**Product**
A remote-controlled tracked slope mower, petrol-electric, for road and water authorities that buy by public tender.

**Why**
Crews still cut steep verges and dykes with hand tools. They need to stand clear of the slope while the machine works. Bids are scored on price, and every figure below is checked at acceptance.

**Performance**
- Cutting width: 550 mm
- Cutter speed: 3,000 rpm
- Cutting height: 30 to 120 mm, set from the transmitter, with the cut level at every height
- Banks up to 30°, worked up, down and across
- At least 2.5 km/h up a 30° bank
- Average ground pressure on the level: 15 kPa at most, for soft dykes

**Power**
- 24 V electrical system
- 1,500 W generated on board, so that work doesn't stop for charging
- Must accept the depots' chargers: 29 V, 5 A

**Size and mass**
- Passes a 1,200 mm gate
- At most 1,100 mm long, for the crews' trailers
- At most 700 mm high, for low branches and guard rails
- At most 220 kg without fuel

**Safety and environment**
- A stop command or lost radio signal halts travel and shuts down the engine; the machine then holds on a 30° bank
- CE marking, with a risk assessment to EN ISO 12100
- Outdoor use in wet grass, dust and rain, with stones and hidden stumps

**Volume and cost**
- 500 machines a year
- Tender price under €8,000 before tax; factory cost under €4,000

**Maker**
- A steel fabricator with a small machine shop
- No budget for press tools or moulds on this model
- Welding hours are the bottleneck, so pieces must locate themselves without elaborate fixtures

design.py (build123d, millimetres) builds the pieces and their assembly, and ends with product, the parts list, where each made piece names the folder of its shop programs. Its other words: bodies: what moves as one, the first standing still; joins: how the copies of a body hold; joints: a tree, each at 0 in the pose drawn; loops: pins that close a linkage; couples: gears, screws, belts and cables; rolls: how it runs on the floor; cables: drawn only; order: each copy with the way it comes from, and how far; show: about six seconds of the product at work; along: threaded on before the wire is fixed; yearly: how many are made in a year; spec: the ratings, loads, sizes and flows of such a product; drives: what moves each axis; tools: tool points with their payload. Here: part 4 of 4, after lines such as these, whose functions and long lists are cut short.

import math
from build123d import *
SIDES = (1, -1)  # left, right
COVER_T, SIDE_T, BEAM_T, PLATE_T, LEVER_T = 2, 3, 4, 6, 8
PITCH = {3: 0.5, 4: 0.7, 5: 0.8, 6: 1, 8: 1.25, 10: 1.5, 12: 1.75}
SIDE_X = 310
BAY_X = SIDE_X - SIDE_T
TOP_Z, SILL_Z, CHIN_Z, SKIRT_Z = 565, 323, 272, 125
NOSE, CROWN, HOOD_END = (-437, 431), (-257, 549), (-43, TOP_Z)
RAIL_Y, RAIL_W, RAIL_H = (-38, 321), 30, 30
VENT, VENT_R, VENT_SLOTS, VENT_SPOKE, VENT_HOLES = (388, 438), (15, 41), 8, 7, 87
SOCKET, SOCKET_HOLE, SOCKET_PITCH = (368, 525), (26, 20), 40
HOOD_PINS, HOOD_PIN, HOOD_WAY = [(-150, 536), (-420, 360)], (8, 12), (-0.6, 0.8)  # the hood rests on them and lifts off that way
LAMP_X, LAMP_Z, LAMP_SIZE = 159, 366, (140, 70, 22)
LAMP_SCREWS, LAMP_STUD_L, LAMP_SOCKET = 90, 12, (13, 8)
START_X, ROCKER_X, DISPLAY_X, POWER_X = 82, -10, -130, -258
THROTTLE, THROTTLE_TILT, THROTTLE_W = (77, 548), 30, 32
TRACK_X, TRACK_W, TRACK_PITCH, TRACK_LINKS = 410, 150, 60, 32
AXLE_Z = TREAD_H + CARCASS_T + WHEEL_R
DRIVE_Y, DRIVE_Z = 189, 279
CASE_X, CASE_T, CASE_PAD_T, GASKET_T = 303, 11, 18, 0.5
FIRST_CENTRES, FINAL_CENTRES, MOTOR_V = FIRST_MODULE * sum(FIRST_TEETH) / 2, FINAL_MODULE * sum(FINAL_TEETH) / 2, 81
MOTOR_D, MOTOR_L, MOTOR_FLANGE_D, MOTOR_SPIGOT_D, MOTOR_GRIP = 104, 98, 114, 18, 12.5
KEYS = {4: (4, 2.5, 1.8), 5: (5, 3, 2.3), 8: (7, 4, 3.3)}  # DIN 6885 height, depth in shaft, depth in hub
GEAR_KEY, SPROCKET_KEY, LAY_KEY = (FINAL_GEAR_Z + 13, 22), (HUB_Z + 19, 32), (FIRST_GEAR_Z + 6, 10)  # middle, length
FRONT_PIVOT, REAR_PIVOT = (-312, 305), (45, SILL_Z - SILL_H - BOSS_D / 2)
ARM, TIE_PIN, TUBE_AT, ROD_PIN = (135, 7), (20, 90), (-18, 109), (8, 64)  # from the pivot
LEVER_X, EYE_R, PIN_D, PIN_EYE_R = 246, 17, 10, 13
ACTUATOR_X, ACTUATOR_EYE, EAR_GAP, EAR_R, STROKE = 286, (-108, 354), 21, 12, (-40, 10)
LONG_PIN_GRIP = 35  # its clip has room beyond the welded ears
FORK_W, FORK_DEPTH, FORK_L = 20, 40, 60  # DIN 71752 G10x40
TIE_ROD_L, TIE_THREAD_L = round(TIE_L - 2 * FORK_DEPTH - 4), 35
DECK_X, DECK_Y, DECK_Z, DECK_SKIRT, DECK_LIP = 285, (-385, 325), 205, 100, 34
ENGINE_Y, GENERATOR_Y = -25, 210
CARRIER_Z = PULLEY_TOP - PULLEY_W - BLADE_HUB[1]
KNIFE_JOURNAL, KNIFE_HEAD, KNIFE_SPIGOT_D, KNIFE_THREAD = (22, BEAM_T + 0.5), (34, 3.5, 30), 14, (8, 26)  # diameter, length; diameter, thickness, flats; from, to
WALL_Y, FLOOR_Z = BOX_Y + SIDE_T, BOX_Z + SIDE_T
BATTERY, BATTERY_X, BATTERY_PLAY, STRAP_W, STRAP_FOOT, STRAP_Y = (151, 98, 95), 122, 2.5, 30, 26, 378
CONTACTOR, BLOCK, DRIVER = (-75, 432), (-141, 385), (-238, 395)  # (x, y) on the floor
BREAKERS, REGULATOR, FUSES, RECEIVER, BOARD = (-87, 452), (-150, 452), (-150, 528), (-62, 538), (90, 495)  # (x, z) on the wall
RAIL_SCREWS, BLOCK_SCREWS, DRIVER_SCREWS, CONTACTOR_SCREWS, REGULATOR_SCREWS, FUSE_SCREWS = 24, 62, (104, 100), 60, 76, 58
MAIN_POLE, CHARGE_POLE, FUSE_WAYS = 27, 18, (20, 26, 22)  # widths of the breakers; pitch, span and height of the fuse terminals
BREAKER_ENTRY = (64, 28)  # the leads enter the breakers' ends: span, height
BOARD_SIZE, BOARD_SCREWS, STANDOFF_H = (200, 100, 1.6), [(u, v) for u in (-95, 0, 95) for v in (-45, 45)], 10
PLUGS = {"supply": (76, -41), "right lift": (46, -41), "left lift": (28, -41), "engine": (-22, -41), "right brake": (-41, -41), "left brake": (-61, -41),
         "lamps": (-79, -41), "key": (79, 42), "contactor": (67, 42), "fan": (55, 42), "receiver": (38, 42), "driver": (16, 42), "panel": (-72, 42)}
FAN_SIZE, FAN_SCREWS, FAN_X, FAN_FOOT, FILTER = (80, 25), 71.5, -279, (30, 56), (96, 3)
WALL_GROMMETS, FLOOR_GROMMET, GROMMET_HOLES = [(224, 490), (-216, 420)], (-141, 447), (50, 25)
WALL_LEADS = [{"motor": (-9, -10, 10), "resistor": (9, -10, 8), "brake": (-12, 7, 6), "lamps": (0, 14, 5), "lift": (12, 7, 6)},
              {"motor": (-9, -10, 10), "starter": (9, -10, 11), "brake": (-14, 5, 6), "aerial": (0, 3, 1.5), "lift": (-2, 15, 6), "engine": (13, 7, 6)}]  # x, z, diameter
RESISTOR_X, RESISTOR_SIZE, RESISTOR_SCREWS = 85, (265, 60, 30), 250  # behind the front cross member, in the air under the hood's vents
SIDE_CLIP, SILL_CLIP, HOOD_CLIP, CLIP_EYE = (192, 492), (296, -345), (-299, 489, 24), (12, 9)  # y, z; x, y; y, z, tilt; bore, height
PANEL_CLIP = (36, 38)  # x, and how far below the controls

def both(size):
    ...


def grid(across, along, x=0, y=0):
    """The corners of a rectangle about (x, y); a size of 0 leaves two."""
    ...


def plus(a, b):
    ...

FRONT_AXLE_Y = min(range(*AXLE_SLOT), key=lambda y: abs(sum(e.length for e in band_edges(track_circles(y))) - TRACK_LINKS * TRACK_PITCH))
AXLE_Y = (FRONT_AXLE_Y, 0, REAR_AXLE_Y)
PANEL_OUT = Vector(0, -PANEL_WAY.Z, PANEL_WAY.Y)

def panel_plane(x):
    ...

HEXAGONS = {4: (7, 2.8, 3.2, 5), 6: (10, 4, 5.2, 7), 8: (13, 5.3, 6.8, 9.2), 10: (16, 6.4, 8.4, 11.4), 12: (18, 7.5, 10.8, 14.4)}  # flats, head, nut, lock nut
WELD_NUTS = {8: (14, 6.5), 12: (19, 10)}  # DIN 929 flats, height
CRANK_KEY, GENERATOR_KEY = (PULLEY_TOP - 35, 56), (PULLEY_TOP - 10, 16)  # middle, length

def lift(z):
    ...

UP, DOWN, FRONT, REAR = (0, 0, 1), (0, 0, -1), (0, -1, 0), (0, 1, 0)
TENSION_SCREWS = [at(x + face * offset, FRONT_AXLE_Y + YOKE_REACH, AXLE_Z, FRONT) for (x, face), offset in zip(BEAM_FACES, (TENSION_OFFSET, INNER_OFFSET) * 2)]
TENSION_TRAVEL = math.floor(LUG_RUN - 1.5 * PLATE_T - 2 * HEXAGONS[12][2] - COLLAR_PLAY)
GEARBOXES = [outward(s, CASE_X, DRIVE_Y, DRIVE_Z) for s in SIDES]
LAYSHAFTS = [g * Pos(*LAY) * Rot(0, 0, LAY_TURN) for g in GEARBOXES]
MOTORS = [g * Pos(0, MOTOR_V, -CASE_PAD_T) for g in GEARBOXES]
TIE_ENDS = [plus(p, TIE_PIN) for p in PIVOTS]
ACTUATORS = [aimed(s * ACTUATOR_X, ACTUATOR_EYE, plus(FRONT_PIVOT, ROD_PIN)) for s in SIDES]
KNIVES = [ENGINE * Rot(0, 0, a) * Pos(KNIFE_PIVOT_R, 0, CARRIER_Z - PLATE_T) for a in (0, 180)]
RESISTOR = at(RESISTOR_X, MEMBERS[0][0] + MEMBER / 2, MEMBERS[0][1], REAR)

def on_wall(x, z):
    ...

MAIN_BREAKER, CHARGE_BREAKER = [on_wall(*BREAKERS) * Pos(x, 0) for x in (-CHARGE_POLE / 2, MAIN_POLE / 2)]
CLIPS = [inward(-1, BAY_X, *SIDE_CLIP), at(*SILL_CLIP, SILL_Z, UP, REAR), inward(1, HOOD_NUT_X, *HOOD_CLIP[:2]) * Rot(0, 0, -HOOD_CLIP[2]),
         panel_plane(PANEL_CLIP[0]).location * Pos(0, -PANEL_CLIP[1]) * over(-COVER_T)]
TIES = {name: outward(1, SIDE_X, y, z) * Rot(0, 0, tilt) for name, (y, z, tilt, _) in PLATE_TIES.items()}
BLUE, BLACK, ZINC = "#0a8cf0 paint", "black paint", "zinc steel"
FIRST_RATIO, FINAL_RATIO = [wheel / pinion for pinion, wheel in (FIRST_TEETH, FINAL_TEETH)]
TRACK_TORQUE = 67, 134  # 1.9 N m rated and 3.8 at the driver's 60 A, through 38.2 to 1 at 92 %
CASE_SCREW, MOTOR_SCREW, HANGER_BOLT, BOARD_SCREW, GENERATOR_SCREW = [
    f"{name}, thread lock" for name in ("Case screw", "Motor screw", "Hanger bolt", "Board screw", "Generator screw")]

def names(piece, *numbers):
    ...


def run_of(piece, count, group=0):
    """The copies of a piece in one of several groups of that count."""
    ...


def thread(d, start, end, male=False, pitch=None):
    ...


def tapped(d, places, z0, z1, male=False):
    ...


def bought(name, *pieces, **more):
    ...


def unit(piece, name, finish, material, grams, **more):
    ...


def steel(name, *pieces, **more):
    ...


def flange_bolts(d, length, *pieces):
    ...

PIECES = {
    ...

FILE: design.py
    **unit("Tube plug", "ribbed plug for round tube 22 x 3", "black plastic", "LDPE", 2),
    **unit("Battery pad", "self-adhesive foam tape 30 x 4", "black rubber", "foam", 5),
    **unit("Stop pad", "self-adhesive foam tape 15 x 4", "black rubber", "foam", 2),
    **unit("Shaft seal", "shaft seal DIN 3760 AS 35 x 47 x 7", "black rubber", "rubber NBR", 11),
    **unit("Pivot bush", "flanged sintered bronze bush 16 x 20 x 10", "bronze", "sintered bronze", 9),
    **{f"{place} bearing {side} ring": {"bought": f"sealed ball bearing {number}-2RS", "finish": "steel", "material": "bearing steel 100Cr6", "grams": g}
       for place, number, grams in (("Wheel", "6204", (36, 70)), ("Output", "6205", (45, 85)), ("Tail", "6004", (24, 45)), ("Layshaft", "6200", (10, 22)))
       for side, g in zip(("inner", "outer"), grams)},
    **bought("circlip DIN 472 47 x 1.75", "Wheel circlip", finish="blackened steel", material="spring steel", flexible=True),
    **steel("top-hat rail 35 x 7.5", "Top-hat rail"),
    **steel("clevis fork DIN 71752 G10x40", "Fork", threads=tapped(10, [(0, 0)], FORK_L, FORK_DEPTH)),
    **steel("clevis pin 10 x 20 with groove", "Short clevis pin"),
    **steel(f"clevis pin 10 x {LONG_PIN_GRIP} with groove", "Long clevis pin"),
    **{piece: {"bought": f"weld nut DIN 929 M{d}", "finish": finish, "material": "steel", "threads": tapped(d, [(0, 0)], 0, WELD_NUTS[d][1])}
       for piece, d, finish in (("Weld nut", 8, BLUE), ("Crank weld nut", 12, BLACK), ("Lug weld nut", 12, BLUE))},
    **bought("diamond locating pin 5 m6 x 16, hardened and ground", "Diamond pin", finish="steel", material="steel"),
    **steel("weld stud ISO 13918 PT M6x12", "Resistor stud", threads=tapped(6, [(0, 0)], 1.5, 12, True)),
    **bought("slotted spring pin ISO 8752 6 x 16", "Carrier pin", finish="blackened steel", material="spring steel"),
    **steel("washer DIN 440 11 x 34 x 3", "Sprocket washer"),
    **steel("washer DIN 440 9 x 28 x 3", "End washer"),
    **{piece: {"bought": f"parallel key DIN 6885 A {w} x {KEYS[w][0]} x {length}", "finish": "steel", "material": "steel C45"}
       for piece, w, length in (("Layshaft key", 4, LAY_KEY[1]), ("Gear key", 8, GEAR_KEY[1]), ("Sprocket key", 8, SPROCKET_KEY[1]),
                                ("Crankshaft key", 8, CRANK_KEY[1]), ("Generator key", 5, GENERATOR_KEY[1]))},
    **flange_bolts(6, 12, "Generator cover bolt"),
    **flange_bolts(6, 20, "Flap bolt"),
    **flange_bolts(8, 16, "Hood bolt", "Cover bolt", "Engine bolt", "Carrier bolt", "Pulley bolt"),
    **flange_bolts(8, 20, "Gearbox bolt", "Plate bolt"),
    **flange_bolts(10, 25, "Sprocket bolt"),
    **flange_bolts(10, 30, "Blade bolt"),
    **flange_bolts(12, 25, "Axle bolt"),
    **steel("DIN 6921 M12x30 flange bolt 8.8", HANGER_BOLT, threads=[thread(12, (0, 0, 0), (0, 0, -30), True)]),
    **bought("ISO4017 M12x120", "Tension screw", finish="blackened steel"),
    **bought("ISO4017 M12x90", "Pivot bolt"), **bought("ISO10642 M8x16", GENERATOR_SCREW), **bought("ISO2338 8x12", "Hood pin", finish=BLUE),
    **bought("ISO4017 M6x70", "Throttle bolt"), **bought("ISO4762 M5x16", CASE_SCREW), **bought("ISO4762 M6x40", MOTOR_SCREW),
    **bought("TAPPING 5.5x13", "Fan screw"), **bought("ISO7045 M4x12", "Socket screw"), **bought("ISO7045 M3x6", BOARD_SCREW),
    **bought("ISO4032 M12", "Tension nut", "Collar nut"), **bought("ISO4032 M10", "Fork nut"), **bought("ISO4032 M6", "Rail nut"),
    **bought("ISO7040 M12", "Pivot nut", "Knife nut"),
    **bought("ISO7040 M8", "Plate nut"), **bought("ISO7040 M6", "Throttle nut", "Lamp nut", "Flap nut", "Guard nut"),
    **steel("all-metal lock nut ISO 7042 M6", "Resistor nut", threads=tapped(6, [(0, 0)], 0, HEXAGONS[6][3])),
    **bought("ISO10511 M4", "Socket nut", "Box nut"),
    **bought("ISO7089 M12", "Pivot washer", "Knife washer"), **bought("ISO2338 5x16", "Case dowel"), **bought("DIN6799 8", "Pin clip"),
    **bought("STANDOFF M3x10", "Board standoff"), **bought("STUD M4x10", "Rail stud"), **bought("STUD M4x12", "Box stud"), **bought("STUD M6x15", "Guard stud"),
    **bought("CLINCH M6", "Deck clinch nut"), **bought("ORING 18x2", "Motor O-ring"),
}
PIECES["Tie rod"]["threads"] = tapped(10, [(0, 0)], 0, TIE_THREAD_L, True) + tapped(10, [(0, 0)], TIE_ROD_L, TIE_ROD_L - TIE_THREAD_L, True)
PIECES["Knife bolt"]["threads"] = tapped(12, [(0, 0)], *KNIFE_THREAD[::-1], True)

BODIES, JOINS, JOINTS, LOOPS, COUPLES, DRIVES = {"frame": []}, [], [], [], [], []
X_AXIS, Z_AXIS = [1, 0, 0], [0, 0, 1]


def join(kind, host, *others):
    JOINS.extend([other, host, kind] for other in others)


def hinge(name, on, moves, point, axis=X_AXIS, **more):
    JOINTS.append({"name": name, "type": "hinge", "on": on, "moves": moves, "at": list(point), "axis": axis, **more})


def put(pieces, way=None, travel=40, **more):
    return {"put": [pieces] if isinstance(pieces, str) else pieces, **({"from": list(way), "travel": travel} if way else {}), **more}


def group(name, *steps):
    return {"group": name, "steps": list(steps)}


def bearing(name, n):
    return [f"{name} bearing inner ring-{n}", f"{name} bearing outer ring-{n}"]


SIDE_FRAMES, RUNNING_GEAR, TRACK_DRIVES, TRACK_FITTING, LIFT_PIVOTS, HANGER_PIVOTS, LIFT_LINKS = [], [], [], [], [], [], []
ENGINE_PARTS = [f"{p}-1" for p in ("Engine", "Engine shroud", "Fuel tank", "Air filter", "Muffler")]
BODIES["lift lever"] = ["Cross tube-1", *run_of("Tube plug", 2), *run_of("Front crank", 2), *run_of("Actuator ear", 4), *names("Pin clip", 7, 8), *run_of("Long clevis pin", 2),
                        *[c for piece in ("Pivot bush", "Crank weld nut", HANGER_BOLT) for c in run_of(piece, 2)], *names("Pivot sleeve", 5, 6)]
BODIES["deck"] = ["Deck-1", *ENGINE_PARTS, "Generator-1", "Generator plate-1", "Generator cover-1", "Belt-1", "Belt guard-1", *run_of("Pivot bush", 4, 1),
                  *[c for piece, count in (("Front hanger", 2), ("Rear hanger", 2), ("Deck rib", 2), ("Deck stringer", 2), ("Flap curtain", 2), ("Flap strip", 2),
                                           ("Flap bolt", 12), ("Engine bolt", 4), (GENERATOR_SCREW, 4), ("Plate bolt", 4), ("Plate nut", 4), ("Guard stud", 4),
                                           ("Guard nut", 4), ("Generator cover bolt", 4), ("Flap nut", 12), ("Deck clinch nut", 4)) for c in run_of(piece, count)]]
BODIES["blade"] = ["Crankshaft-1", "Crankshaft key-1", "Engine pulley-1", "Blade hub-1", "Blade carrier-1", "Blade bolt-1",
                   *[c for piece in ("Carrier bolt", "Carrier pin", "Knife bolt", "Knife washer", "Knife nut") for c in run_of(piece, 2)]]
BODIES["generator rotor"] = ["Generator rotor-1", "Generator key-1", "Generator pulley-1", "End washer-1", "Pulley bolt-1"]
BODIES["throttle lever"] = ["Throttle lever-1"]
hinge("lift lever", "frame", "lift lever", (0, *FRONT_PIVOT))
hinge("deck hanger", "lift lever", "deck", (0, *plus(FRONT_PIVOT, ARM)))
hinge("blade", "deck", "blade", (0, ENGINE_Y, DECK_Z), [0, 0, -1])
hinge("generator", "deck", "generator rotor", (0, GENERATOR_Y, DECK_Z), [0, 0, -1])
hinge("throttle", "frame", "throttle lever", (RAIL_W - SIDE_X, *THROTTLE), range=[-2 * THROTTLE_TILT, 0], holds_by=["Throttle-1", "Throttle lever-1"])
COUPLES.append({"follows": "generator", "drive": "blade", "between": ["Engine pulley-1", "Generator pulley-1"], "belt": "Belt-1"})
DRIVES.append({"joint": "blade", "by": ["Engine-1", "Crankshaft-1"], "rated": 14, "peak": 17.5, "speed": 3000 * 6})

for k, (s, side) in enumerate(zip(SIDES, ("left", "right"))):
    n, out, back = k + 1, (s, 0, 0), (-s, 0, 0)
    plate, beam, cheek, sill = f"{side.title()} side plate-1", f"{side.title()} track beam-1", f"Beam cheek-{n}", f"Sill-{n}"
    outer_lug, inner_lug, lug_nut, bosses = f"Tension lug-{n}", f"Inner tension lug-{n}", f"Lug weld nut-{n}", [f"Pivot boss-{n}", f"Rear pivot boss-{n}"]
    ribs, bracket, hood_pins = [f"Front rib-{n}", f"Middle rib-{n}"], f"Motor bracket-{n}", run_of("Hood pin", 2, k)
    rear_sill, web, heel, ledge = f"Rear sill-{n}", f"Sill web-{n}", f"Heel web-{n}", f"Cover ledge-{n}"

    # The side frame, MIG welded; tabs and spigots place cheek, bracket, front sill, bosses, ribs, webs and lugs, and the sawn members set the width
    join("weld", beam, cheek, outer_lug, bracket, *ribs)
    join("weld", inner_lug, cheek, lug_nut)
    join("weld", plate, beam, bracket, sill, rear_sill, web, heel, ledge, *ribs, *bosses, *hood_pins, "Cross member-1", "Electrical box-1")
    join("weld", sill, web, f"Actuator lug-{n}", *bosses, "Front member-1")
    join("weld", "Electrical box-1", rear_sill)
    join("weld", "Cross member-1", heel, rear_sill)
    join("glue", ledge, f"Cover seal-{n}")
    join("glue", plate, f"Vent filter-{n}")
    SIDE_FRAMES.append([
        group(f"{side} inner lug", put(inner_lug), put(lug_nut, REAR, 20)),
        group(f"{side} beam", put(beam), put(cheek, DOWN), put(outer_lug, out), put(f"@{side} inner lug", back)),
        group(f"{side} side", put(plate), put([sill, rear_sill], back), put(bosses, back, 70), put([web, heel, ledge, *hood_pins], back, 60), put(f"Actuator lug-{n}", UP),
              put(f"@{side} beam", out, 60), put(ribs, out, 80), put(bracket, out, 80))])

    # The tensioner, with the axle bolts slackened: the outer screw is locked to its lug by two nuts; the inner one is turned from the front, in its lug's
    yokes, (outer_screw, inner_screw), collar = [f"Tension yoke-{n}", f"Inner tension yoke-{n}"], run_of("Tension screw", 2, k), run_of("Collar nut", 2, k)
    (clamp_nut, front_nut, rear_nut), run_back = run_of("Tension nut", 3, k), TENSION_TRAVEL / PITCH[12] * 360
    BODIES[f"{side} tensioner"] = [f"Axle-{3 * k + 1}", *run_of("Wheel bearing inner ring", 2, 3 * k), *run_of("Axle spacer", 2, 3 * k), *yokes, outer_screw,
                                   clamp_nut, rear_nut, *names("Axle bolt", 6 * k + 1, 6 * k + 4)]
    BODIES[f"{side} tension nut"], BODIES[f"{side} tension screw"] = [front_nut], [inner_screw, *collar]
    JOINTS += [{"name": f"{side} tension", "type": "slide", "on": "frame", "moves": f"{side} tensioner", "at": [s * TRACK_X, FRONT_AXLE_Y, AXLE_Z], "axis": list(REAR),
                "range": [0, TENSION_TRAVEL], "holds_by": [yokes[1], cheek]},
               {"name": f"{side} tension nut", "type": "screw", "on": f"{side} tensioner", "moves": f"{side} tension nut", "at": list(TENSION_SCREWS[2 * k].position),
                "axis": list(REAR), "pitch": PITCH[12], "range": [-run_back, 0]}]
    hinge(f"{side} tension screw", f"{side} tensioner", f"{side} tension screw", TENSION_SCREWS[2 * k + 1].position, list(REAR), range=[0, run_back],
          after={f"{side} tension nut": -run_back})
    COUPLES.append({"follows": f"{side} tension", "drive": f"{side} tension screw", "ratio": PITCH[12] / 360, "between": [lug_nut, inner_screw]})

    # Idlers and roller: the axle bolts clamp cheeks, spacers and inner rings against the axle's collar
    for j, (y, place) in enumerate(zip(AXLE_Y, ("front idler", "roller", "rear idler"))):
        w, name = 3 * k + j + 1, f"{side} {place}"
        inner, outer = names("Wheel bearing inner ring", 2 * w - 1, 2 * w), names("Wheel bearing outer ring", 2 * w - 1, 2 * w)
        BODIES[name] = [f"Wheel-{w}", f"Wheel circlip-{w}", *outer]
        hinge(name, "frame" if j else f"{side} tensioner", name, (s * TRACK_X, y, AXLE_Z))
        join("press", f"Axle-{w}", *inner)
        join("press", f"Wheel-{w}", *outer)
        join("snap", f"Wheel-{w}", f"Wheel circlip-{w}")
        COUPLES.append({"follows": name, "drive": f"{side} track", "between": [f"Sprocket-{n}", f"Wheel-{w}"], "belt": f"Track-{n}"})
        RUNNING_GEAR += [group(name, put(f"Wheel-{w}"), put(bearing("Wheel", 2 * w - 1), out, 70), put(f"Axle-{w}", out, 90), put(bearing("Wheel", 2 * w), out, 50),
                               put(f"Wheel circlip-{w}", out, 30), put(f"Axle spacer-{2 * w - 1}", out, 25), put(f"Axle spacer-{2 * w}", back, 25)),
                         put(f"@{name}", DOWN, 130)]
    RUNNING_GEAR += [group(f"{side} outer tensioner", put(yokes[0]), put(outer_screw, FRONT, 130), put(clamp_nut, REAR, 130), put(front_nut, REAR, 90)),
                     put(f"@{side} outer tensioner", FRONT, 75), put(rear_nut, REAR, 60), put(run_of("Axle bolt", 3, 2 * k), out, 30),
                     group(f"{side} inner tensioner", put(yokes[1]), put(inner_screw, FRONT, 130), *[put(nut, REAR, 130) for nut in collar]),
                     put(f"@{side} inner tensioner", FRONT, 75), put(run_of("Axle bolt", 3, 2 * k + 1), back, 30)]

    # The track drive: motor, layshaft, output shaft, sprocket. Each shaft gets its bearings first and slides into the case, which is packed with grease.
    case, cover, shaft, lay = f"Gear case-{n}", f"Gear cover-{n}", f"Output shaft-{n}", f"Layshaft-{n}"
    lay_in, lay_out, tail, main = bearing("Layshaft", 2 * n - 1), bearing("Layshaft", 2 * n), bearing("Tail", n), bearing("Output", n)
    sprocket_keys = run_of("Sprocket key", 2, k)
    BODIES[f"{side} sprocket"] = [tail[0], main[0], *sprocket_keys,
                                  *[f"{p}-{n}" for p in ("Output shaft", "Gear key", "Final gear", "Seal sleeve", "Sprocket", "Sprocket washer", "Sprocket bolt")]]
    BODIES[f"{side} layshaft"] = [lay, f"Layshaft key-{n}", f"First gear-{n}", lay_in[0], lay_out[0]]
    BODIES[f"{side} armature"] = [f"Motor armature-{n}"]
    for name, moves, place in ((f"{side} track", "sprocket", GEARBOXES), (f"{side} layshaft", "layshaft", LAYSHAFTS), (f"{side} motor", "armature", MOTORS)):
        hinge(name, "frame", f"{side} {moves}", place[k].position)
    COUPLES += [{"follows": f"{side} layshaft", "drive": f"{side} track", "ratio": -FINAL_RATIO, "between": [lay, f"Final gear-{n}"]},
                {"follows": f"{side} motor", "drive": f"{side} layshaft", "ratio": -FIRST_RATIO, "between": [f"Motor armature-{n}", f"First gear-{n}"]}]
    DRIVES.append({"joint": f"{side} track", "by": [f"Track motor-{n}", f"Motor armature-{n}"], "rated": TRACK_TORQUE[0], "peak": TRACK_TORQUE[1],
                   "speed": round(3000 * 6 / FIRST_RATIO / FINAL_RATIO), "brake": True})
    join("press", lay, f"First gear-{n}", lay_in[0], lay_out[0])
    join("press", shaft, tail[0], main[0], f"Final gear-{n}")
    join("press", case, f"Case dowel-{n}", f"Diamond pin-{n}")
    join("press", cover, f"Shaft seal-{n}")
    key_way = (LAYSHAFTS[k] * Pos(1, 0, 0)).position - LAYSHAFTS[k].position
    TRACK_DRIVES += [
        group(f"{side} layshaft", put(lay), put(f"Layshaft key-{n}", key_way, 10), put(f"First gear-{n}", back, 25), put(lay_in, back, 15), put(lay_out, out, 15)),
        group(f"{side} output shaft", put(shaft), put(f"Gear key-{n}", (0, s, 0), 10), put(f"Final gear-{n}", out, 100), put(main, out, 75), put(tail, back, 20)),
        group(f"{side} shafts", put(f"@{side} layshaft"), put(f"@{side} output shaft", GEARBOXES[k].position - LAYSHAFTS[k].position, 40)),
        group(f"{side} gearbox", put(case), put([f"Case dowel-{n}", f"Diamond pin-{n}"], out, 20), put(f"Case gasket-{n}", out, 20), put(f"@{side} shafts", out, 25),
              put(cover, out, 115), put(run_of(CASE_SCREW, 5, k), back, 25), put(f"Shaft seal-{n}", out, 55), put(f"Seal sleeve-{n}", out, 60),
              put(f"Motor O-ring-{n}", back, 10), put([f"Track motor-{n}", f"Motor armature-{n}"], back, 40), put(run_of(MOTOR_SCREW, 3, k), out, 60)),
        put(f"@{side} gearbox", back, 160), put(run_of("Gearbox bolt", 4, k), out, 30), *[put(key, (0, hand * s, 0), 10) for key, hand in zip(sprocket_keys, SIDES)]]
    # The slack track is laid over the idlers; the sprocket is hung into it and goes onto its shaft with it. They stand here in turn
    TRACK_FITTING += [put(f"Sprocket-{n}", out, 60), put(f"Track-{n}", in_place="wound"), put(f"Sprocket washer-{n}", out, 15), put(f"Sprocket bolt-{n}", out, 30)]

    # The lift: actuator, tie rod and rear crank. Pivot and hanger bolts clamp their sleeves, at 30 N m; the bushes turn on the sleeves.
    forks, pins, clips = run_of("Fork", 2, k), run_of("Short clevis pin", 2, k), run_of("Pin clip", 2, k)
    BODIES[f"{side} rear crank"] = [f"Rear crank-{n}", *[f"{piece}-{n + 2}" for piece in ("Pivot bush", "Crank weld nut", HANGER_BOLT)], f"Pivot sleeve-{n + 6}"]
    BODIES[f"{side} tie rod"] = [f"Tie rod-{n}", *forks, *run_of("Fork nut", 2, k), *pins, *clips]
    BODIES[f"{side} actuator"] = [f"Lift actuator-{n}", f"Actuator cap-{n}", f"Short clevis pin-{n + 4}", f"Pin clip-{n + 4}"]
    BODIES[f"{side} actuator rod"] = [f"Actuator rod-{n}"]
    rod_eye = (s * ACTUATOR_X, *plus(FRONT_PIVOT, ROD_PIN))
    hinge(f"{side} rear crank", "frame", f"{side} rear crank", (s * LEVER_X, *REAR_PIVOT))
    hinge(f"{side} tie rod", "lift lever", f"{side} tie rod", (s * LEVER_X, *TIE_ENDS[0]))
    hinge(f"{side} actuator eye", "frame", f"{side} actuator", (s * ACTUATOR_X, *ACTUATOR_EYE))
    JOINTS.append({"name": f"{side} lift", "type": "slide", "on": f"{side} actuator", "moves": f"{side} actuator rod", "at": list(rod_eye),
                   "axis": list((Vector(rod_eye) - Vector(s * ACTUATOR_X, *ACTUATOR_EYE)).normalized()), "range": list(STROKE)})
    LOOPS += [{"between": [f"{side} actuator rod", "lift lever"], "at": list(rod_eye), "axis": X_AXIS},
              {"between": [f"{side} tie rod", f"{side} rear crank"], "at": [s * LEVER_X, *TIE_ENDS[1]], "axis": X_AXIS},
              {"between": [f"{side} rear crank", "deck"], "at": [s * LEVER_X, *plus(REAR_PIVOT, ARM)], "axis": X_AXIS}]
    # Both actuators are wired side by side and move as one axis; what brakes them is their self-locking screw
    DRIVES.append({"joint": f"{side} lift", "by": [f"Lift actuator-{n}", f"Actuator rod-{n}"], "rated": 2200, "peak": 2200, "speed": 7, "brake": True})
    join("weld", "Cross tube-1", f"Front crank-{n}", *run_of("Actuator ear", 2, k))
    join("weld", "Deck-1", f"Front hanger-{n}", f"Rear hanger-{n}", f"Deck rib-{n}", f"Deck stringer-{n}")
    join("weld", f"Deck stringer-{n}", *run_of("Deck rib", 2))
    join("weld", f"Front hanger-{n}", "Deck rib-1")
    for end, m in (("Front", n), ("Rear", n + 2)):
        join("weld", f"{end} crank-{n}", f"Crank weld nut-{m}")
        join("press", f"{end} crank-{n}", f"Pivot bush-{m}")
        join("press", f"{end} hanger-{n}", f"Pivot bush-{m + 4}")
        HANGER_PIVOTS += [group(f"hanger bolt {m}", put(f"{HANGER_BOLT}-{m}"), put(f"Pivot sleeve-{m + 4}", out)),
                          put(f"@hanger bolt {m}", path=[[-32 * s, 0, 0], [0, -90 * (end == "Rear"), 12], [0, 0, 320]])]
    LIFT_PIVOTS += [group(f"{side} rear crank", put(f"Rear crank-{n}"), put(f"Crank weld nut-{n + 2}", out, 20), put(f"Pivot bush-{n + 2}", out, 20)),
                    put(f"@{side} rear crank", back, 30), put(names("Pivot sleeve", n, n + 2), back, 20),
                    put(names("Pivot bolt", n, n + 2), out, 100), put(names("Pivot washer", n, n + 2), back, 30), put(names("Pivot nut", n, n + 2), back, 30)]
    tie_way = Vector(0, *REAR_PIVOT) - Vector(0, *FRONT_PIVOT)
    LIFT_LINKS += [
        put([f"Lift actuator-{n}", f"Actuator cap-{n}", f"Actuator rod-{n}"], path=[[0, 0, 33], [0, 45, 0], [-30 * s, 0, 0], [0, 0, 300]]),
        put(f"Short clevis pin-{n + 4}", back, 30), put(f"Long clevis pin-{n}", out, 45),
        put(names("Pin clip", n + 4), (0, s, 0), 20), put(names("Pin clip", n + 6), (0, -s, 0), 20),
        group(f"{side} tie rod", put(f"Tie rod-{n}"), *[put(f"{piece}-{2 * n - 1 + end}", tie_way.normalized() * (2 * end - 1)) for piece in ("Fork nut", "Fork") for end in (0, 1)]),
        put(f"@{side} tie rod", UP, 60), *[put(pin, back, 30) for pin in pins], *[put(clip, (0, s, 0), 20) for clip in clips]]

    # Knife, hood and lamp
    BODIES[f"{side} knife"] = [f"Knife-{n}"]
    hinge(f"{side} knife", "blade", f"{side} knife", KNIVES[k].position, Z_AXIS, holds_by="load")  # it flies out by its own mass
    join("weld", f"Hood cheek-{n}", "Hood-1", *names("Weld nut", *range(7 + 5 * k, 12 + 5 * k)))
    join("glue", f"Lamp-{n}", f"Lamp lens-{n}")  # sealed in by the lamp's maker

join("weld", "Electrical box-1", "Battery stop-1", *run_of("Weld nut", 6))
join("press", "Deck-1", *run_of("Guard stud", 4), *run_of("Deck clinch nut", 4))  # self-clinching
join("weld", "Front member-1", *run_of("Resistor stud", 2))
join("press", "Blade hub-1", *run_of("Carrier pin", 2))
join("press", "Electrical box-1", *run_of("Board standoff", 6), *run_of("Rail stud", 2), *run_of("Box stud", 16))  # self-clinching
join("snap", "Top-hat rail-1", "Main breaker-1", "Charge breaker-1")
for n, host in enumerate(("Right side plate-1", "Sill-1", "Hood cheek-1", "Rear cover-1"), 1):
    join("glue", host, f"Cable clip-{n}")
join("glue", "Right side plate-1", "Socket patch-1")
join("tie", "Right side plate-1", "Cable tie-1")
join("tie", "Left side plate-1", "Pillar tie-1", "Arch tie-1")
join("snap", "Electrical box-1", "Left grommet-1", "Right grommet-1", "Floor grommet-1")
join("snap", "Rear cover-1", "Lamp switch-1", "Charge display-1")
join("press", "Cross tube-1", *run_of("Tube plug", 2))
join("glue", "Battery strap-1", "Battery pad-1")
join("glue", "Battery stop-1", "Stop pad-1")
join("weld", "Hood-1", "Vent mesh-1")  # spot welded between the vents, then powder coated with the hood
join("glue", "Electrical box-1", "Receiver-1")  # on foam tape
LEFT, RIGHT, PANEL_IN = (1, 0, 0), (-1, 0, 0), -PANEL_OUT

ORDER = [
    *SIDE_FRAMES[0], *SIDE_FRAMES[1],
    group("box", put("Electrical box-1"), put(run_of("Weld nut", 3), DOWN, 20), put(run_of("Weld nut", 3, 1), FRONT, 20), put("Battery stop-1", UP),
          put(run_of("Box stud", 10), DOWN, 15), put(run_of("Rail stud", 2) + names("Box stud", *range(11, 17)) + run_of("Board standoff", 6), FRONT, 15)),
    put("@left side"), put(["Front member-1", "Cross member-1"], RIGHT, 80), put("@box", RIGHT, 80), put("@right side", RIGHT, 80), put(run_of("Resistor stud", 2), REAR),
    *RUNNING_GEAR, *TRACK_DRIVES, *TRACK_FITTING, put("Brake resistor-1", REAR), put(run_of("Resistor nut", 2), REAR),
    group("lift lever", put("Cross tube-1"), *[put(copy, way, 80) for way, some in (
        (LEFT, ["Front crank-1", "Crank weld nut-1", *names("Actuator ear", 1, 2)]),
        (RIGHT, ["Front crank-2", "Crank weld nut-2", *names("Actuator ear", 3, 4)])) for copy in some],
        put("Pivot bush-1", LEFT, 12), put("Pivot bush-2", RIGHT, 12), put("Tube plug-1", LEFT, 15), put("Tube plug-2", RIGHT, 15)),
    put("@lift lever", UP, 200), *LIFT_PIVOTS,
    group("cutter", put("Blade carrier-1"), put(run_of("Knife", 2), DOWN), put(run_of("Knife bolt", 2), DOWN), put(run_of("Knife washer", 2), UP),
          put(run_of("Knife nut", 2), UP), put("Blade hub-1", UP), put(run_of("Carrier pin", 2), DOWN), put(run_of("Carrier bolt", 2), DOWN)),
    group("generator", put(["Generator-1", "Generator rotor-1"]), put("Generator plate-1", DOWN, 50), put(run_of(GENERATOR_SCREW, 4), DOWN), put("Generator key-1", LEFT, 10)),

    group("deck", put("Deck-1"), put(run_of("Guard stud", 4), UP, 20), put(run_of("Deck clinch nut", 4), DOWN, 20),
          put(run_of("Front hanger", 2) + run_of("Rear hanger", 2), UP), put(run_of("Deck rib", 2), UP, 130), put(run_of("Deck stringer", 2), UP),
          *[step for j, (way, inside) in enumerate(((FRONT, REAR), (REAR, FRONT))) for step in (
              put(f"Flap curtain-{j + 1}", way), put(f"Flap strip-{j + 1}", way), put(run_of("Flap bolt", 6, j), way), put(run_of("Flap nut", 6, j), inside, 20))],
          put(names("Pivot bush", 5, 7), LEFT, 12), put(names("Pivot bush", 6, 8), RIGHT, 12),
          put(ENGINE_PARTS + ["Crankshaft-1"], UP, 100), put(run_of("Engine bolt", 4), DOWN), put("Crankshaft key-1", LEFT, 10), put("Engine pulley-1", DOWN, 80),
          put("@generator", UP, 60), put(run_of("Plate bolt", 4), UP), put(run_of("Plate nut", 4), DOWN),
          put("Generator pulley-1", DOWN), put("End washer-1", DOWN), put("Pulley bolt-1", DOWN), put("Belt-1", in_place="wound"),
          put("Belt guard-1", DOWN, 90), put(run_of("Guard nut", 4), DOWN), put("@cutter", DOWN, 60), put("Blade bolt-1", DOWN),
          put("Generator cover-1", UP, 150), put(run_of("Generator cover bolt", 4), UP)),
    put("@deck", DOWN, 420), *HANGER_PIVOTS, *LIFT_LINKS,
    put(["Left grommet-1", "Right grommet-1"], REAR, 15), put("Floor grommet-1", UP, 15), put("Vent filter-1", RIGHT, 15), put(["Vent filter-2", "Socket patch-1"], LEFT, 15),
    group("fan", put("Fan bracket-1"), put("Fan-1", RIGHT), put(run_of("Fan screw", 4), LEFT)),
    put(["Distribution block-1", "Motor driver-1", "Contactor-1"], path=[[0, 0, 50], [5, 0, 0], [0, 160, 0]]), put(names("Box nut", *range(3, 11)), path=[[0, 0, 60], [0, 160, 0]]),
    put("@fan", path=[[0, 15, 0], [25, 0, 0], [0, 130, 0]]), put(["Top-hat rail-1", "Regulator-1", "Fuse holder-1", "Receiver-1", "Control board-1"], REAR, 60),
    put(names("Box nut", 1, 2, *range(13, 19)) + run_of(BOARD_SCREW, 6), REAR, 20), put("Main breaker-1", REAR), put("Charge breaker-1", REAR),
    put("Stop pad-1", FRONT, 20), *[put(f"Battery-{n}", path=[[0, 0, 22], [0, 36, 0], [0, 0, 16], [0, 130, 0]]) for n in (1, 2)],
    group("strap", put("Battery strap-1"), put("Battery pad-1", DOWN)), put("@strap", path=[[0, 0, 104], [0, 48, 0], [-12, 0, 0], [0, 120, 0]]),
    put(names("Box nut", 11, 12), path=[[0, 0, 65], [0, 70, 0], [-10, 0, 0], [0, 100, 0]]),
    put("Charging socket-1", LEFT), put(run_of("Socket screw", 2), LEFT), put(run_of("Socket nut", 2), RIGHT, 20),
    put(run_of("Rail nut", 2), DOWN), put(["Throttle-1", "Throttle lever-1"], LEFT), put("Throttle bolt-1", RIGHT, 80), put("Throttle nut-1", LEFT),
    put("Cable clip-1", LEFT, 20), put("Cable clip-2", path=[[0, 0, 8], [0, -45, 0], [0, 0, 250]]), put(["Cable tie-1", "Pillar tie-1", "Arch tie-1"], in_place="tied"),
    put(run_of("Cover seal", 2), PANEL_OUT, 20),
    group("control panel", put("Rear cover-1"), put(["Start button-1", "Power button-1", "Lamp switch-1", "Charge display-1"], PANEL_OUT, 60),
          put(run_of("Button nut", 2) + ["Cable clip-4"], PANEL_IN, 50)),
    put("@control panel", path=[[0, 0, 15], list(PANEL_OUT * 120)]), put(run_of("Cover bolt", 3), UP), put(run_of("Cover bolt", 3, 1), REAR),
    *[group(f"hood cheek {j + 1}", put(f"Hood cheek-{j + 1}"), put(names("Weld nut", *range(7 + 5 * j, 12 + 5 * j)), way)) for j, way in enumerate((RIGHT, LEFT))],
    group("hood", put("Hood-1"), put("@hood cheek 1", LEFT), put("@hood cheek 2", RIGHT), put("Vent mesh-1", DOWN), put("Cable clip-3", RIGHT, 20),
          *[put([f"Lamp-{n}", f"Lamp lens-{n}"], FRONT) for n in (1, 2)], put(run_of("Lamp nut", 4), REAR)),
    put("@hood", (0, *HOOD_WAY), 250), put(run_of("Hood bolt", 5), LEFT), put(run_of("Hood bolt", 5, 1), RIGHT),
]


def cable(d, colour, *route, radius=0):
    """A cable along straight runs with rounded corners; a body's name in the route carries the points that follow it."""
    points, body = [], "frame"
    for item in route:
        if isinstance(item, str):
            body = item
        else:
            points.append((body, Vector(item)))
    ways = [(b - a).normalized() for (_, a), (_, b) in zip(points, points[1:])]
    through = [(*points[0], ways[0])]
    for (body, corner), before, after in zip(points[1:], ways, ways[1:]):
        leg = (radius or BEND_RADII * d) * math.tan(math.radians(before.get_angle(after)) / 2)
        through += [(body, corner - before * leg, before), (body, corner + after * leg, after)]
    through.append((*points[-1], ways[-1]))
    return {"d": d, "finish": f"{colour} rubber", "through": [[body, [round(v, 1) for v in point], [round(v, 3) for v in way]] for body, point, way in through]}


def rise(point, z):
    return [point, (*point[:2], z)]


def arch(start, end, z):
    return rise(start, z) + rise(end, z)[::-1]


def from_plug(name, lane, pin=0):
    x, y, z = (on_wall(*BOARD) * Pos(pin, 0) * Pos(*PLUGS[name], STANDOFF_H - SIDE_T + BOARD_SIZE[2])).position
    return [(x, y, z), (x, lane, z)]


def behind_panel(x, depth, reach=16):
    return [tuple(panel_plane(x).origin + PANEL_IN * way) for way in (depth + reach, depth)]


def through_wall(k, lead, lane, out=292):
    x, z = plus(WALL_GROMMETS[k], WALL_LEADS[k][lead][:2])
    return [(x, lane, z), (x, out, z)]


def from_fuse(terminal, lane):
    return [terminal, (terminal[0], lane, terminal[2])]


def in_clip(k, reach=24):
    """Through a clip, toward the front."""
    eye = CLIPS[k] * lift(CLIP_EYE[1])
    return sorted((tuple((eye * Pos(x, 0)).position) for x in both(2 * reach)), key=lambda p: -p[1])


def in_tie(name, across=0, reach=22):
    """Through a tie on the left side plate, upward."""
    return [tuple((TIES[name] * Pos(across, along, -SIDE_T - 4.5)).position) for along in both(2 * reach)]


def panel_lead(k, x, depth):
    """One of the four leads of the panel's plug: a loop that lets the cover be laid down, then through the clip to its control."""
    across, along = grid(4, 4)[k]
    _, y, z = (CLIPS[3] * Pos(0, across, CLIP_EYE[1] + along)).position
    turn, hand = 250 + 4 * k, math.copysign(1, x - PANEL_CLIP[0])
    return cable(3.5, "black", *from_plug("panel", 362 + 4 * k, 5 * (1.5 - k)), (turn, 362 + 4 * k, 505), (turn, y, 450), (120, y, z), (PANEL_CLIP[0] - 30, y, z),
                 *[(PANEL_CLIP[0] - 30, y - 30, z - 30), (x, y - 45, z - 30)] * (hand > 0), *behind_panel(x, depth, 22))


def on_motor(s, x, d, angle):
    """The way into a track motor's round side, at an angle from the rear."""
    return [(s * x, DRIVE_Y + r * math.cos(math.radians(angle)), DRIVE_Z + MOTOR_V + r * math.sin(math.radians(angle))) for r in (d / 2 + 26, d / 2)]


BEND_RADII = 3.2
POLES = [(BATTERY_X + x + pole, WALL_Y + BATTERY[1] - 16, FLOOR_Z + BATTERY[2] + 6) for x in both(BATTERY[0]) for pole in both(BATTERY[0] - 50)]  # plus first
(MAIN_OUT, MAIN_IN), (CHARGE_OUT, CHARGE_IN) = [[tuple((p * Pos(0, v, BREAKER_ENTRY[1])).position) for v in both(BREAKER_ENTRY[0])] for p in (MAIN_BREAKER, CHARGE_BREAKER)]
KEY_FEED, KEY_FUSED, SOCKET_FEED, SOCKET_FUSED = [(x, WALL_Y + FUSE_WAYS[2], z) for x, z in grid(-FUSE_WAYS[0], FUSE_WAYS[1], *FUSES)]
PLUS, MINUS, PAIR = [[(BLOCK[0] + 10 * (2 - k), BLOCK[1] + row, FLOOR_Z + (36 if row else 42)) for k in range(5)] for row in (-12, 12, 0)]
DRIVER_FRONT, DRIVER_REAR = [[(DRIVER[0] + 26 * (1 - k), DRIVER[1] + row, FLOOR_Z + 40) for k in range(3)] for row in both(DRIVER_SCREWS[1] - 12)]
STUDS, COIL = [(CONTACTOR[0] + x, CONTACTOR[1] - 10, FLOOR_Z + 56) for x in both(-24)], (CONTACTOR[0], CONTACTOR[1] + 16, FLOOR_Z + 42)
REGULATOR_OUT = [(REGULATOR[0] + x, WALL_Y + 12, REGULATOR[1] - REGULATOR_SCREWS / 2 + 8) for x in both(-30)]
MOTOR_END_X, BRAKE_X = [CASE_X - CASE_PAD_T - MOTOR_L + x for x in (7, -16)]
LAMP_PLUG_Y = NOSE[0] + LAMP_SOCKET[1]
ACTUATOR_LEADS = [[tuple((p * Pos(0, 41, z)).position) for z in (-25, 12.5)] for p in ACTUATORS]
RESISTOR_LEAD = [tuple((RESISTOR * Pos(24 - RESISTOR_SCREWS / 2, v, 14)).position) for v in (70, RESISTOR_SIZE[1] / 2)]

# Rails: 24 V 12 Ah from two batteries in series, 16 mm2 through the 125 A main breaker and the contactor to the distribution block.
# 28 V 55 A from the generator through the regulator and the 63 A charge breaker, 10 mm2, which also takes the charging socket through a 10 A fuse.
# Logic rail, 24 V 2 A: from ahead of the contactor through the 2 A fuse and the power button; it feeds the 5 V 1 A converter, the charge display and all coils.
# Switched rail, 24 V 20 A: from the block's fuse, 2 x 2.5 mm2, to the board's XT60 plug and its fuses of 15 A (lift), 5 A (brakes, solenoid) and 2 A (lamps, fan).
# Track motors, 30 A rated, which holds 35 degrees; 33 A up 40, 36 A up 45, 60 A peak: motor driver, 2 x 6 mm2. Above 30 degrees the driver slows them to draw
# no more than the generator's 55 A; downhill its chopper puts their current into the brake resistor, 2 x 4 mm2. Brakes, 0.8 A: relay K5; with the motors'
# thermal switches, 4 x 0.75 mm2. Lift actuators, 4 A each: 30 A reversing relays K1 and K2, 2 x 1.5 mm2. Starter, 25 A: the block's 40 A fuse, 2 x 6 mm2.
# Starter solenoid and ignition cut-off: relays K3 and K4, 3 x 1 mm2. Lamps, 1 A: lamp switch, 2 x 0.75 mm2. Fan: the 2 A fuse.
# Receiver, start button, tilt sensor and the driver's PWM and direction: the microcontroller, which ramps the starts, refuses more than 37 degrees nose up and holds descents steeper than 20 degrees to 2 km/h.
# Stop: the button is on the transmitter. The contactor's coil runs through two transistors in series, one of the microcontroller and one of a separate monitor,
# which reads the stop channel and the microcontroller's pulse. A stop, a lost signal or a hung program opens the contactor, takes the driver's enable away and
# drops all relays: the brakes go on and the ignition is earthed. The power button does the same.
# The lamps' lead unplugs at the left lamp for the hood to come off. The four leads to the deck hang in bights for its 110 of travel.
# A lead of several cores is drawn as one, to the middle of its terminals
CABLES = [
    cable(7, "red", *rise(POLES[0], 452), (-50, 385, 470), (-50, 385, 520), *rise(MAIN_IN, 520)[::-1]),
    cable(6, "red", *rise(POLES[0], 446), (-48, 420, 462), (-70, 420, 522), *rise(CHARGE_IN, 522)[::-1]),
    cable(7, "black", *arch(POLES[1], POLES[2], 452)),
    cable(7, "black", *rise(POLES[3], 452), (200, 456, 440), (MINUS[0][0], 456, 430), *rise(MINUS[0], 425)[::-1]),
    cable(7, "red", *rise(MAIN_OUT, 385), (STUDS[0][0], STUDS[0][1] - 24, 385), (*STUDS[0][:2], 378)),
    cable(7, "red", (*STUDS[1][:2], 378), (STUDS[1][0], 380, 392), *rise(PLUS[0], 392)[::-1]),
    cable(7, "red", *arch(PLUS[4], DRIVER_FRONT[0], 392)),
    cable(7, "black", *arch(MINUS[4], DRIVER_FRONT[1], 398)),
    cable(6, "red", *arch(REGULATOR_OUT[0], CHARGE_OUT, 388)),
    cable(6, "black", *rise(REGULATOR_OUT[1], 398), *rise(MINUS[3], 390)[::-1]),
    cable(4, "red", (SIDE_X - 22, SOCKET[0] - 4, SOCKET[1]), (264, SOCKET[0] - 4, SOCKET[1]), (236, 385, 546), *from_fuse(SOCKET_FUSED, 385)[::-1]),
    cable(4, "red", *rise(REGULATOR_OUT[0], 404), (-135, 384, 404), *from_fuse(SOCKET_FEED, 384)[::-1]),
    cable(4, "black", (SIDE_X - 22, SOCKET[0] + 4, SOCKET[1]), (264, SOCKET[0] + 4, SOCKET[1]), *rise(POLES[3], 480)[::-1]),
    cable(3, "red", *rise(STUDS[0], 404), (-116, 422, 420), (-116, 378, 490), *from_fuse(KEY_FEED, 378)[::-1]),
    cable(3, "red", *from_fuse(KEY_FUSED, 366), *from_plug("key", 366)[::-1]),
    cable(4, "black", *from_plug("contactor", 374), (-42, 390, 520), *rise(COIL, 440)[::-1]),
    cable(7, "black", *from_plug("supply", 378), (-48, 416, 454), (-122, 416, 446), *rise(PAIR[1], 425)[::-1]),
    *[panel_lead(k, x, depth) for k, (x, depth) in enumerate(((START_X, 43), (ROCKER_X, 28), (DISPLAY_X, 26), (POWER_X, 35)))],
    cable(3, "black", *from_plug("fan", 380), *rise((FAN_X - 12, 380, VENT[1] + FAN_SIZE[0] / 2), 537)[::-1]),
    cable(4, "grey", *from_plug("receiver", 358), (RECEIVER[0] - 16.5, 358, RECEIVER[1]), (RECEIVER[0] - 16.5, WALL_Y + 8, RECEIVER[1])),
    cable(5, "grey", *from_plug("driver", 394), (-215, 394, 530), (-225, 394, 465), *rise(DRIVER_REAR[2], 420)[::-1]),
    cable(1.5, "grey", (RECEIVER[0] - 23.5, WALL_Y + 8, RECEIVER[1]), (-100, 336, RECEIVER[1]), (-108, 336, 502), (-205, 340, 502),
          *through_wall(1, "aerial", 345, 310), (-BAY_X, 310, 500)),
    cable(10, "black", *rise(DRIVER_REAR[0], 440), (215, 439, 440), *through_wall(0, "motor", 380, 250), *on_motor(1, MOTOR_END_X, MOTOR_D + 4, 75)),
    cable(10, "black", *rise(DRIVER_REAR[1], 410), *through_wall(1, "motor", 360), *on_motor(-1, MOTOR_END_X, MOTOR_D + 4, 30)),
    cable(8, "black", *rise(DRIVER_FRONT[2], 400), (-200, 428, 452), (233, 428, 452), *through_wall(0, "resistor", 380, 272), (296, 215, 528), (296, 180, 548), (296, 30, 548),
          (298, -83, 524), *in_tie("Pillar", -3.5)[::-1], (302.5, -83, SILL_Z + 4), (302.5, -290, SILL_Z + 4), *in_clip(1, 16), (296, -390, 335), (230, -390, 385), *RESISTOR_LEAD),
    cable(6, "black", *from_plug("left brake", 378), *through_wall(0, "brake", 378), *on_motor(1, BRAKE_X, 80, 60)),
    cable(6, "black", *from_plug("right brake", 386), (-48, 416, 446), (-125, 416, 440), *through_wall(1, "brake", 386), *on_motor(-1, BRAKE_X, 80, 45)),
    cable(6, "black", *from_plug("left lift", 386), *through_wall(0, "lift", 386), (296, 250, 440), *in_tie("Arch", 3.2), (301, 160, 540), (301, 10, 538), (302, -75, 520),
          *in_tie("Pillar", 4)[::-1], "left actuator", *ACTUATOR_LEADS[0]),
    cable(6, "black", *from_plug("right lift", 394), (-48, 424, 454), (-125, 424, 450), *through_wall(1, "lift", 394), *in_clip(0), (-296, -20, 428),
          "right actuator", *ACTUATOR_LEADS[1]),
    cable(5, "black", *from_plug("lamps", 370), *through_wall(0, "lamps", 370), (290, 245, 432), *in_tie("Arch", -3.2), (288, 155, 540), (288, 10, 540), (288, -44, 532), (286, -215, 510),
          *in_clip(2), (280, -402, 432), (LAMP_X + 3, -402, LAMP_Z), (LAMP_X + 3, LAMP_PLUG_Y, LAMP_Z)),
    cable(5, "black", *[(x, y, LAMP_Z) for x, y in ((LAMP_X - 3, LAMP_PLUG_Y), (LAMP_X - 3, -410), (-LAMP_X, -410), (-LAMP_X, LAMP_PLUG_Y))]),
    cable(11, "black", *rise(PAIR[3], 410), *through_wall(1, "starter", 372), (-140, 270, 460), (-146, 150, 470), (-140, 135, 350),
          "deck", (-150, 135, 265), (-114, 95, 285), (-114, 51, 285)),
    cable(6, "black", *from_plug("engine", 402), (-48, 432, 462), (-125, 432, 458), *through_wall(1, "engine", 402), (-170, 250, 485), (-165, 110, 490),
          "deck", (-195, 23, 320), (-142, 23, 310)),
    cable(10, "black", (REGULATOR[0], WALL_Y + 34, REGULATOR[1]), (REGULATOR[0], FLOOR_GROMMET[1], REGULATOR[1]), (*FLOOR_GROMMET, 400), (*FLOOR_GROMMET, 260),
          (-55, 410, 215), (20, 400, 175), (100, 390, 180), "deck", (135, 365, 213), (80, 315, 214), (30, 296, 232), (30, GENERATOR_Y + 54, 245)),
    cable(5, "black", (THROTTLE_W / 2 + RAIL_W - SIDE_X, THROTTLE[0] + 52, THROTTLE[1] - 28), (-268, 160, 521), (-277.5, 200, 536), (-277.5, 305, 536),
          (-225, 295, 450), (-225, 40, 470), "deck", (-215, -50, 305), (-85, -50, 305), radius=50),
]

product = {
    "name": "Radio-controlled tracked slope mower robot, petrol-electric, 550 cut",
    "yearly": 500,
    "pieces": PIECES, "bodies": BODIES, "joins": JOINS, "joints": JOINTS, "loops": LOOPS, "couples": COUPLES, "drives": DRIVES,
    "rolls": {"along": [0, -1, 0], "wheels": [["left track", "Sprocket-1"], ["right track", "Sprocket-2"]]},
    "tools": [{"on": "Blade carrier-1", "at": [0, ENGINE_Y, DECK_Z + CARRIER_Z - PLATE_T], "payload_kg": 0}],
    "cables": CABLES,
    "order": ORDER,
    "show": [{"move": {"left lift": -30, "blade": 720}, "seconds": 1.5},
             {"move": {"roll": 700, "blade": 2880}, "seconds": 2.5, "steady": True},
             {"move": {"left lift": 0, "blade": 3600}, "seconds": 1.5}],
    "spec": {"size": [1008, 945, 625], "grams": 200000, "volts": 24, "watts": 1500, "use": "vehicle, outdoor", "rpm": 3000,
             "loads": [{"joint": f"{side} track", "newton_metres": TRACK_TORQUE[1]} for side in ("left", "right")]
                      + [{"joint": f"{side} lift", "newtons": 2200} for side in ("left", "right")]},
}
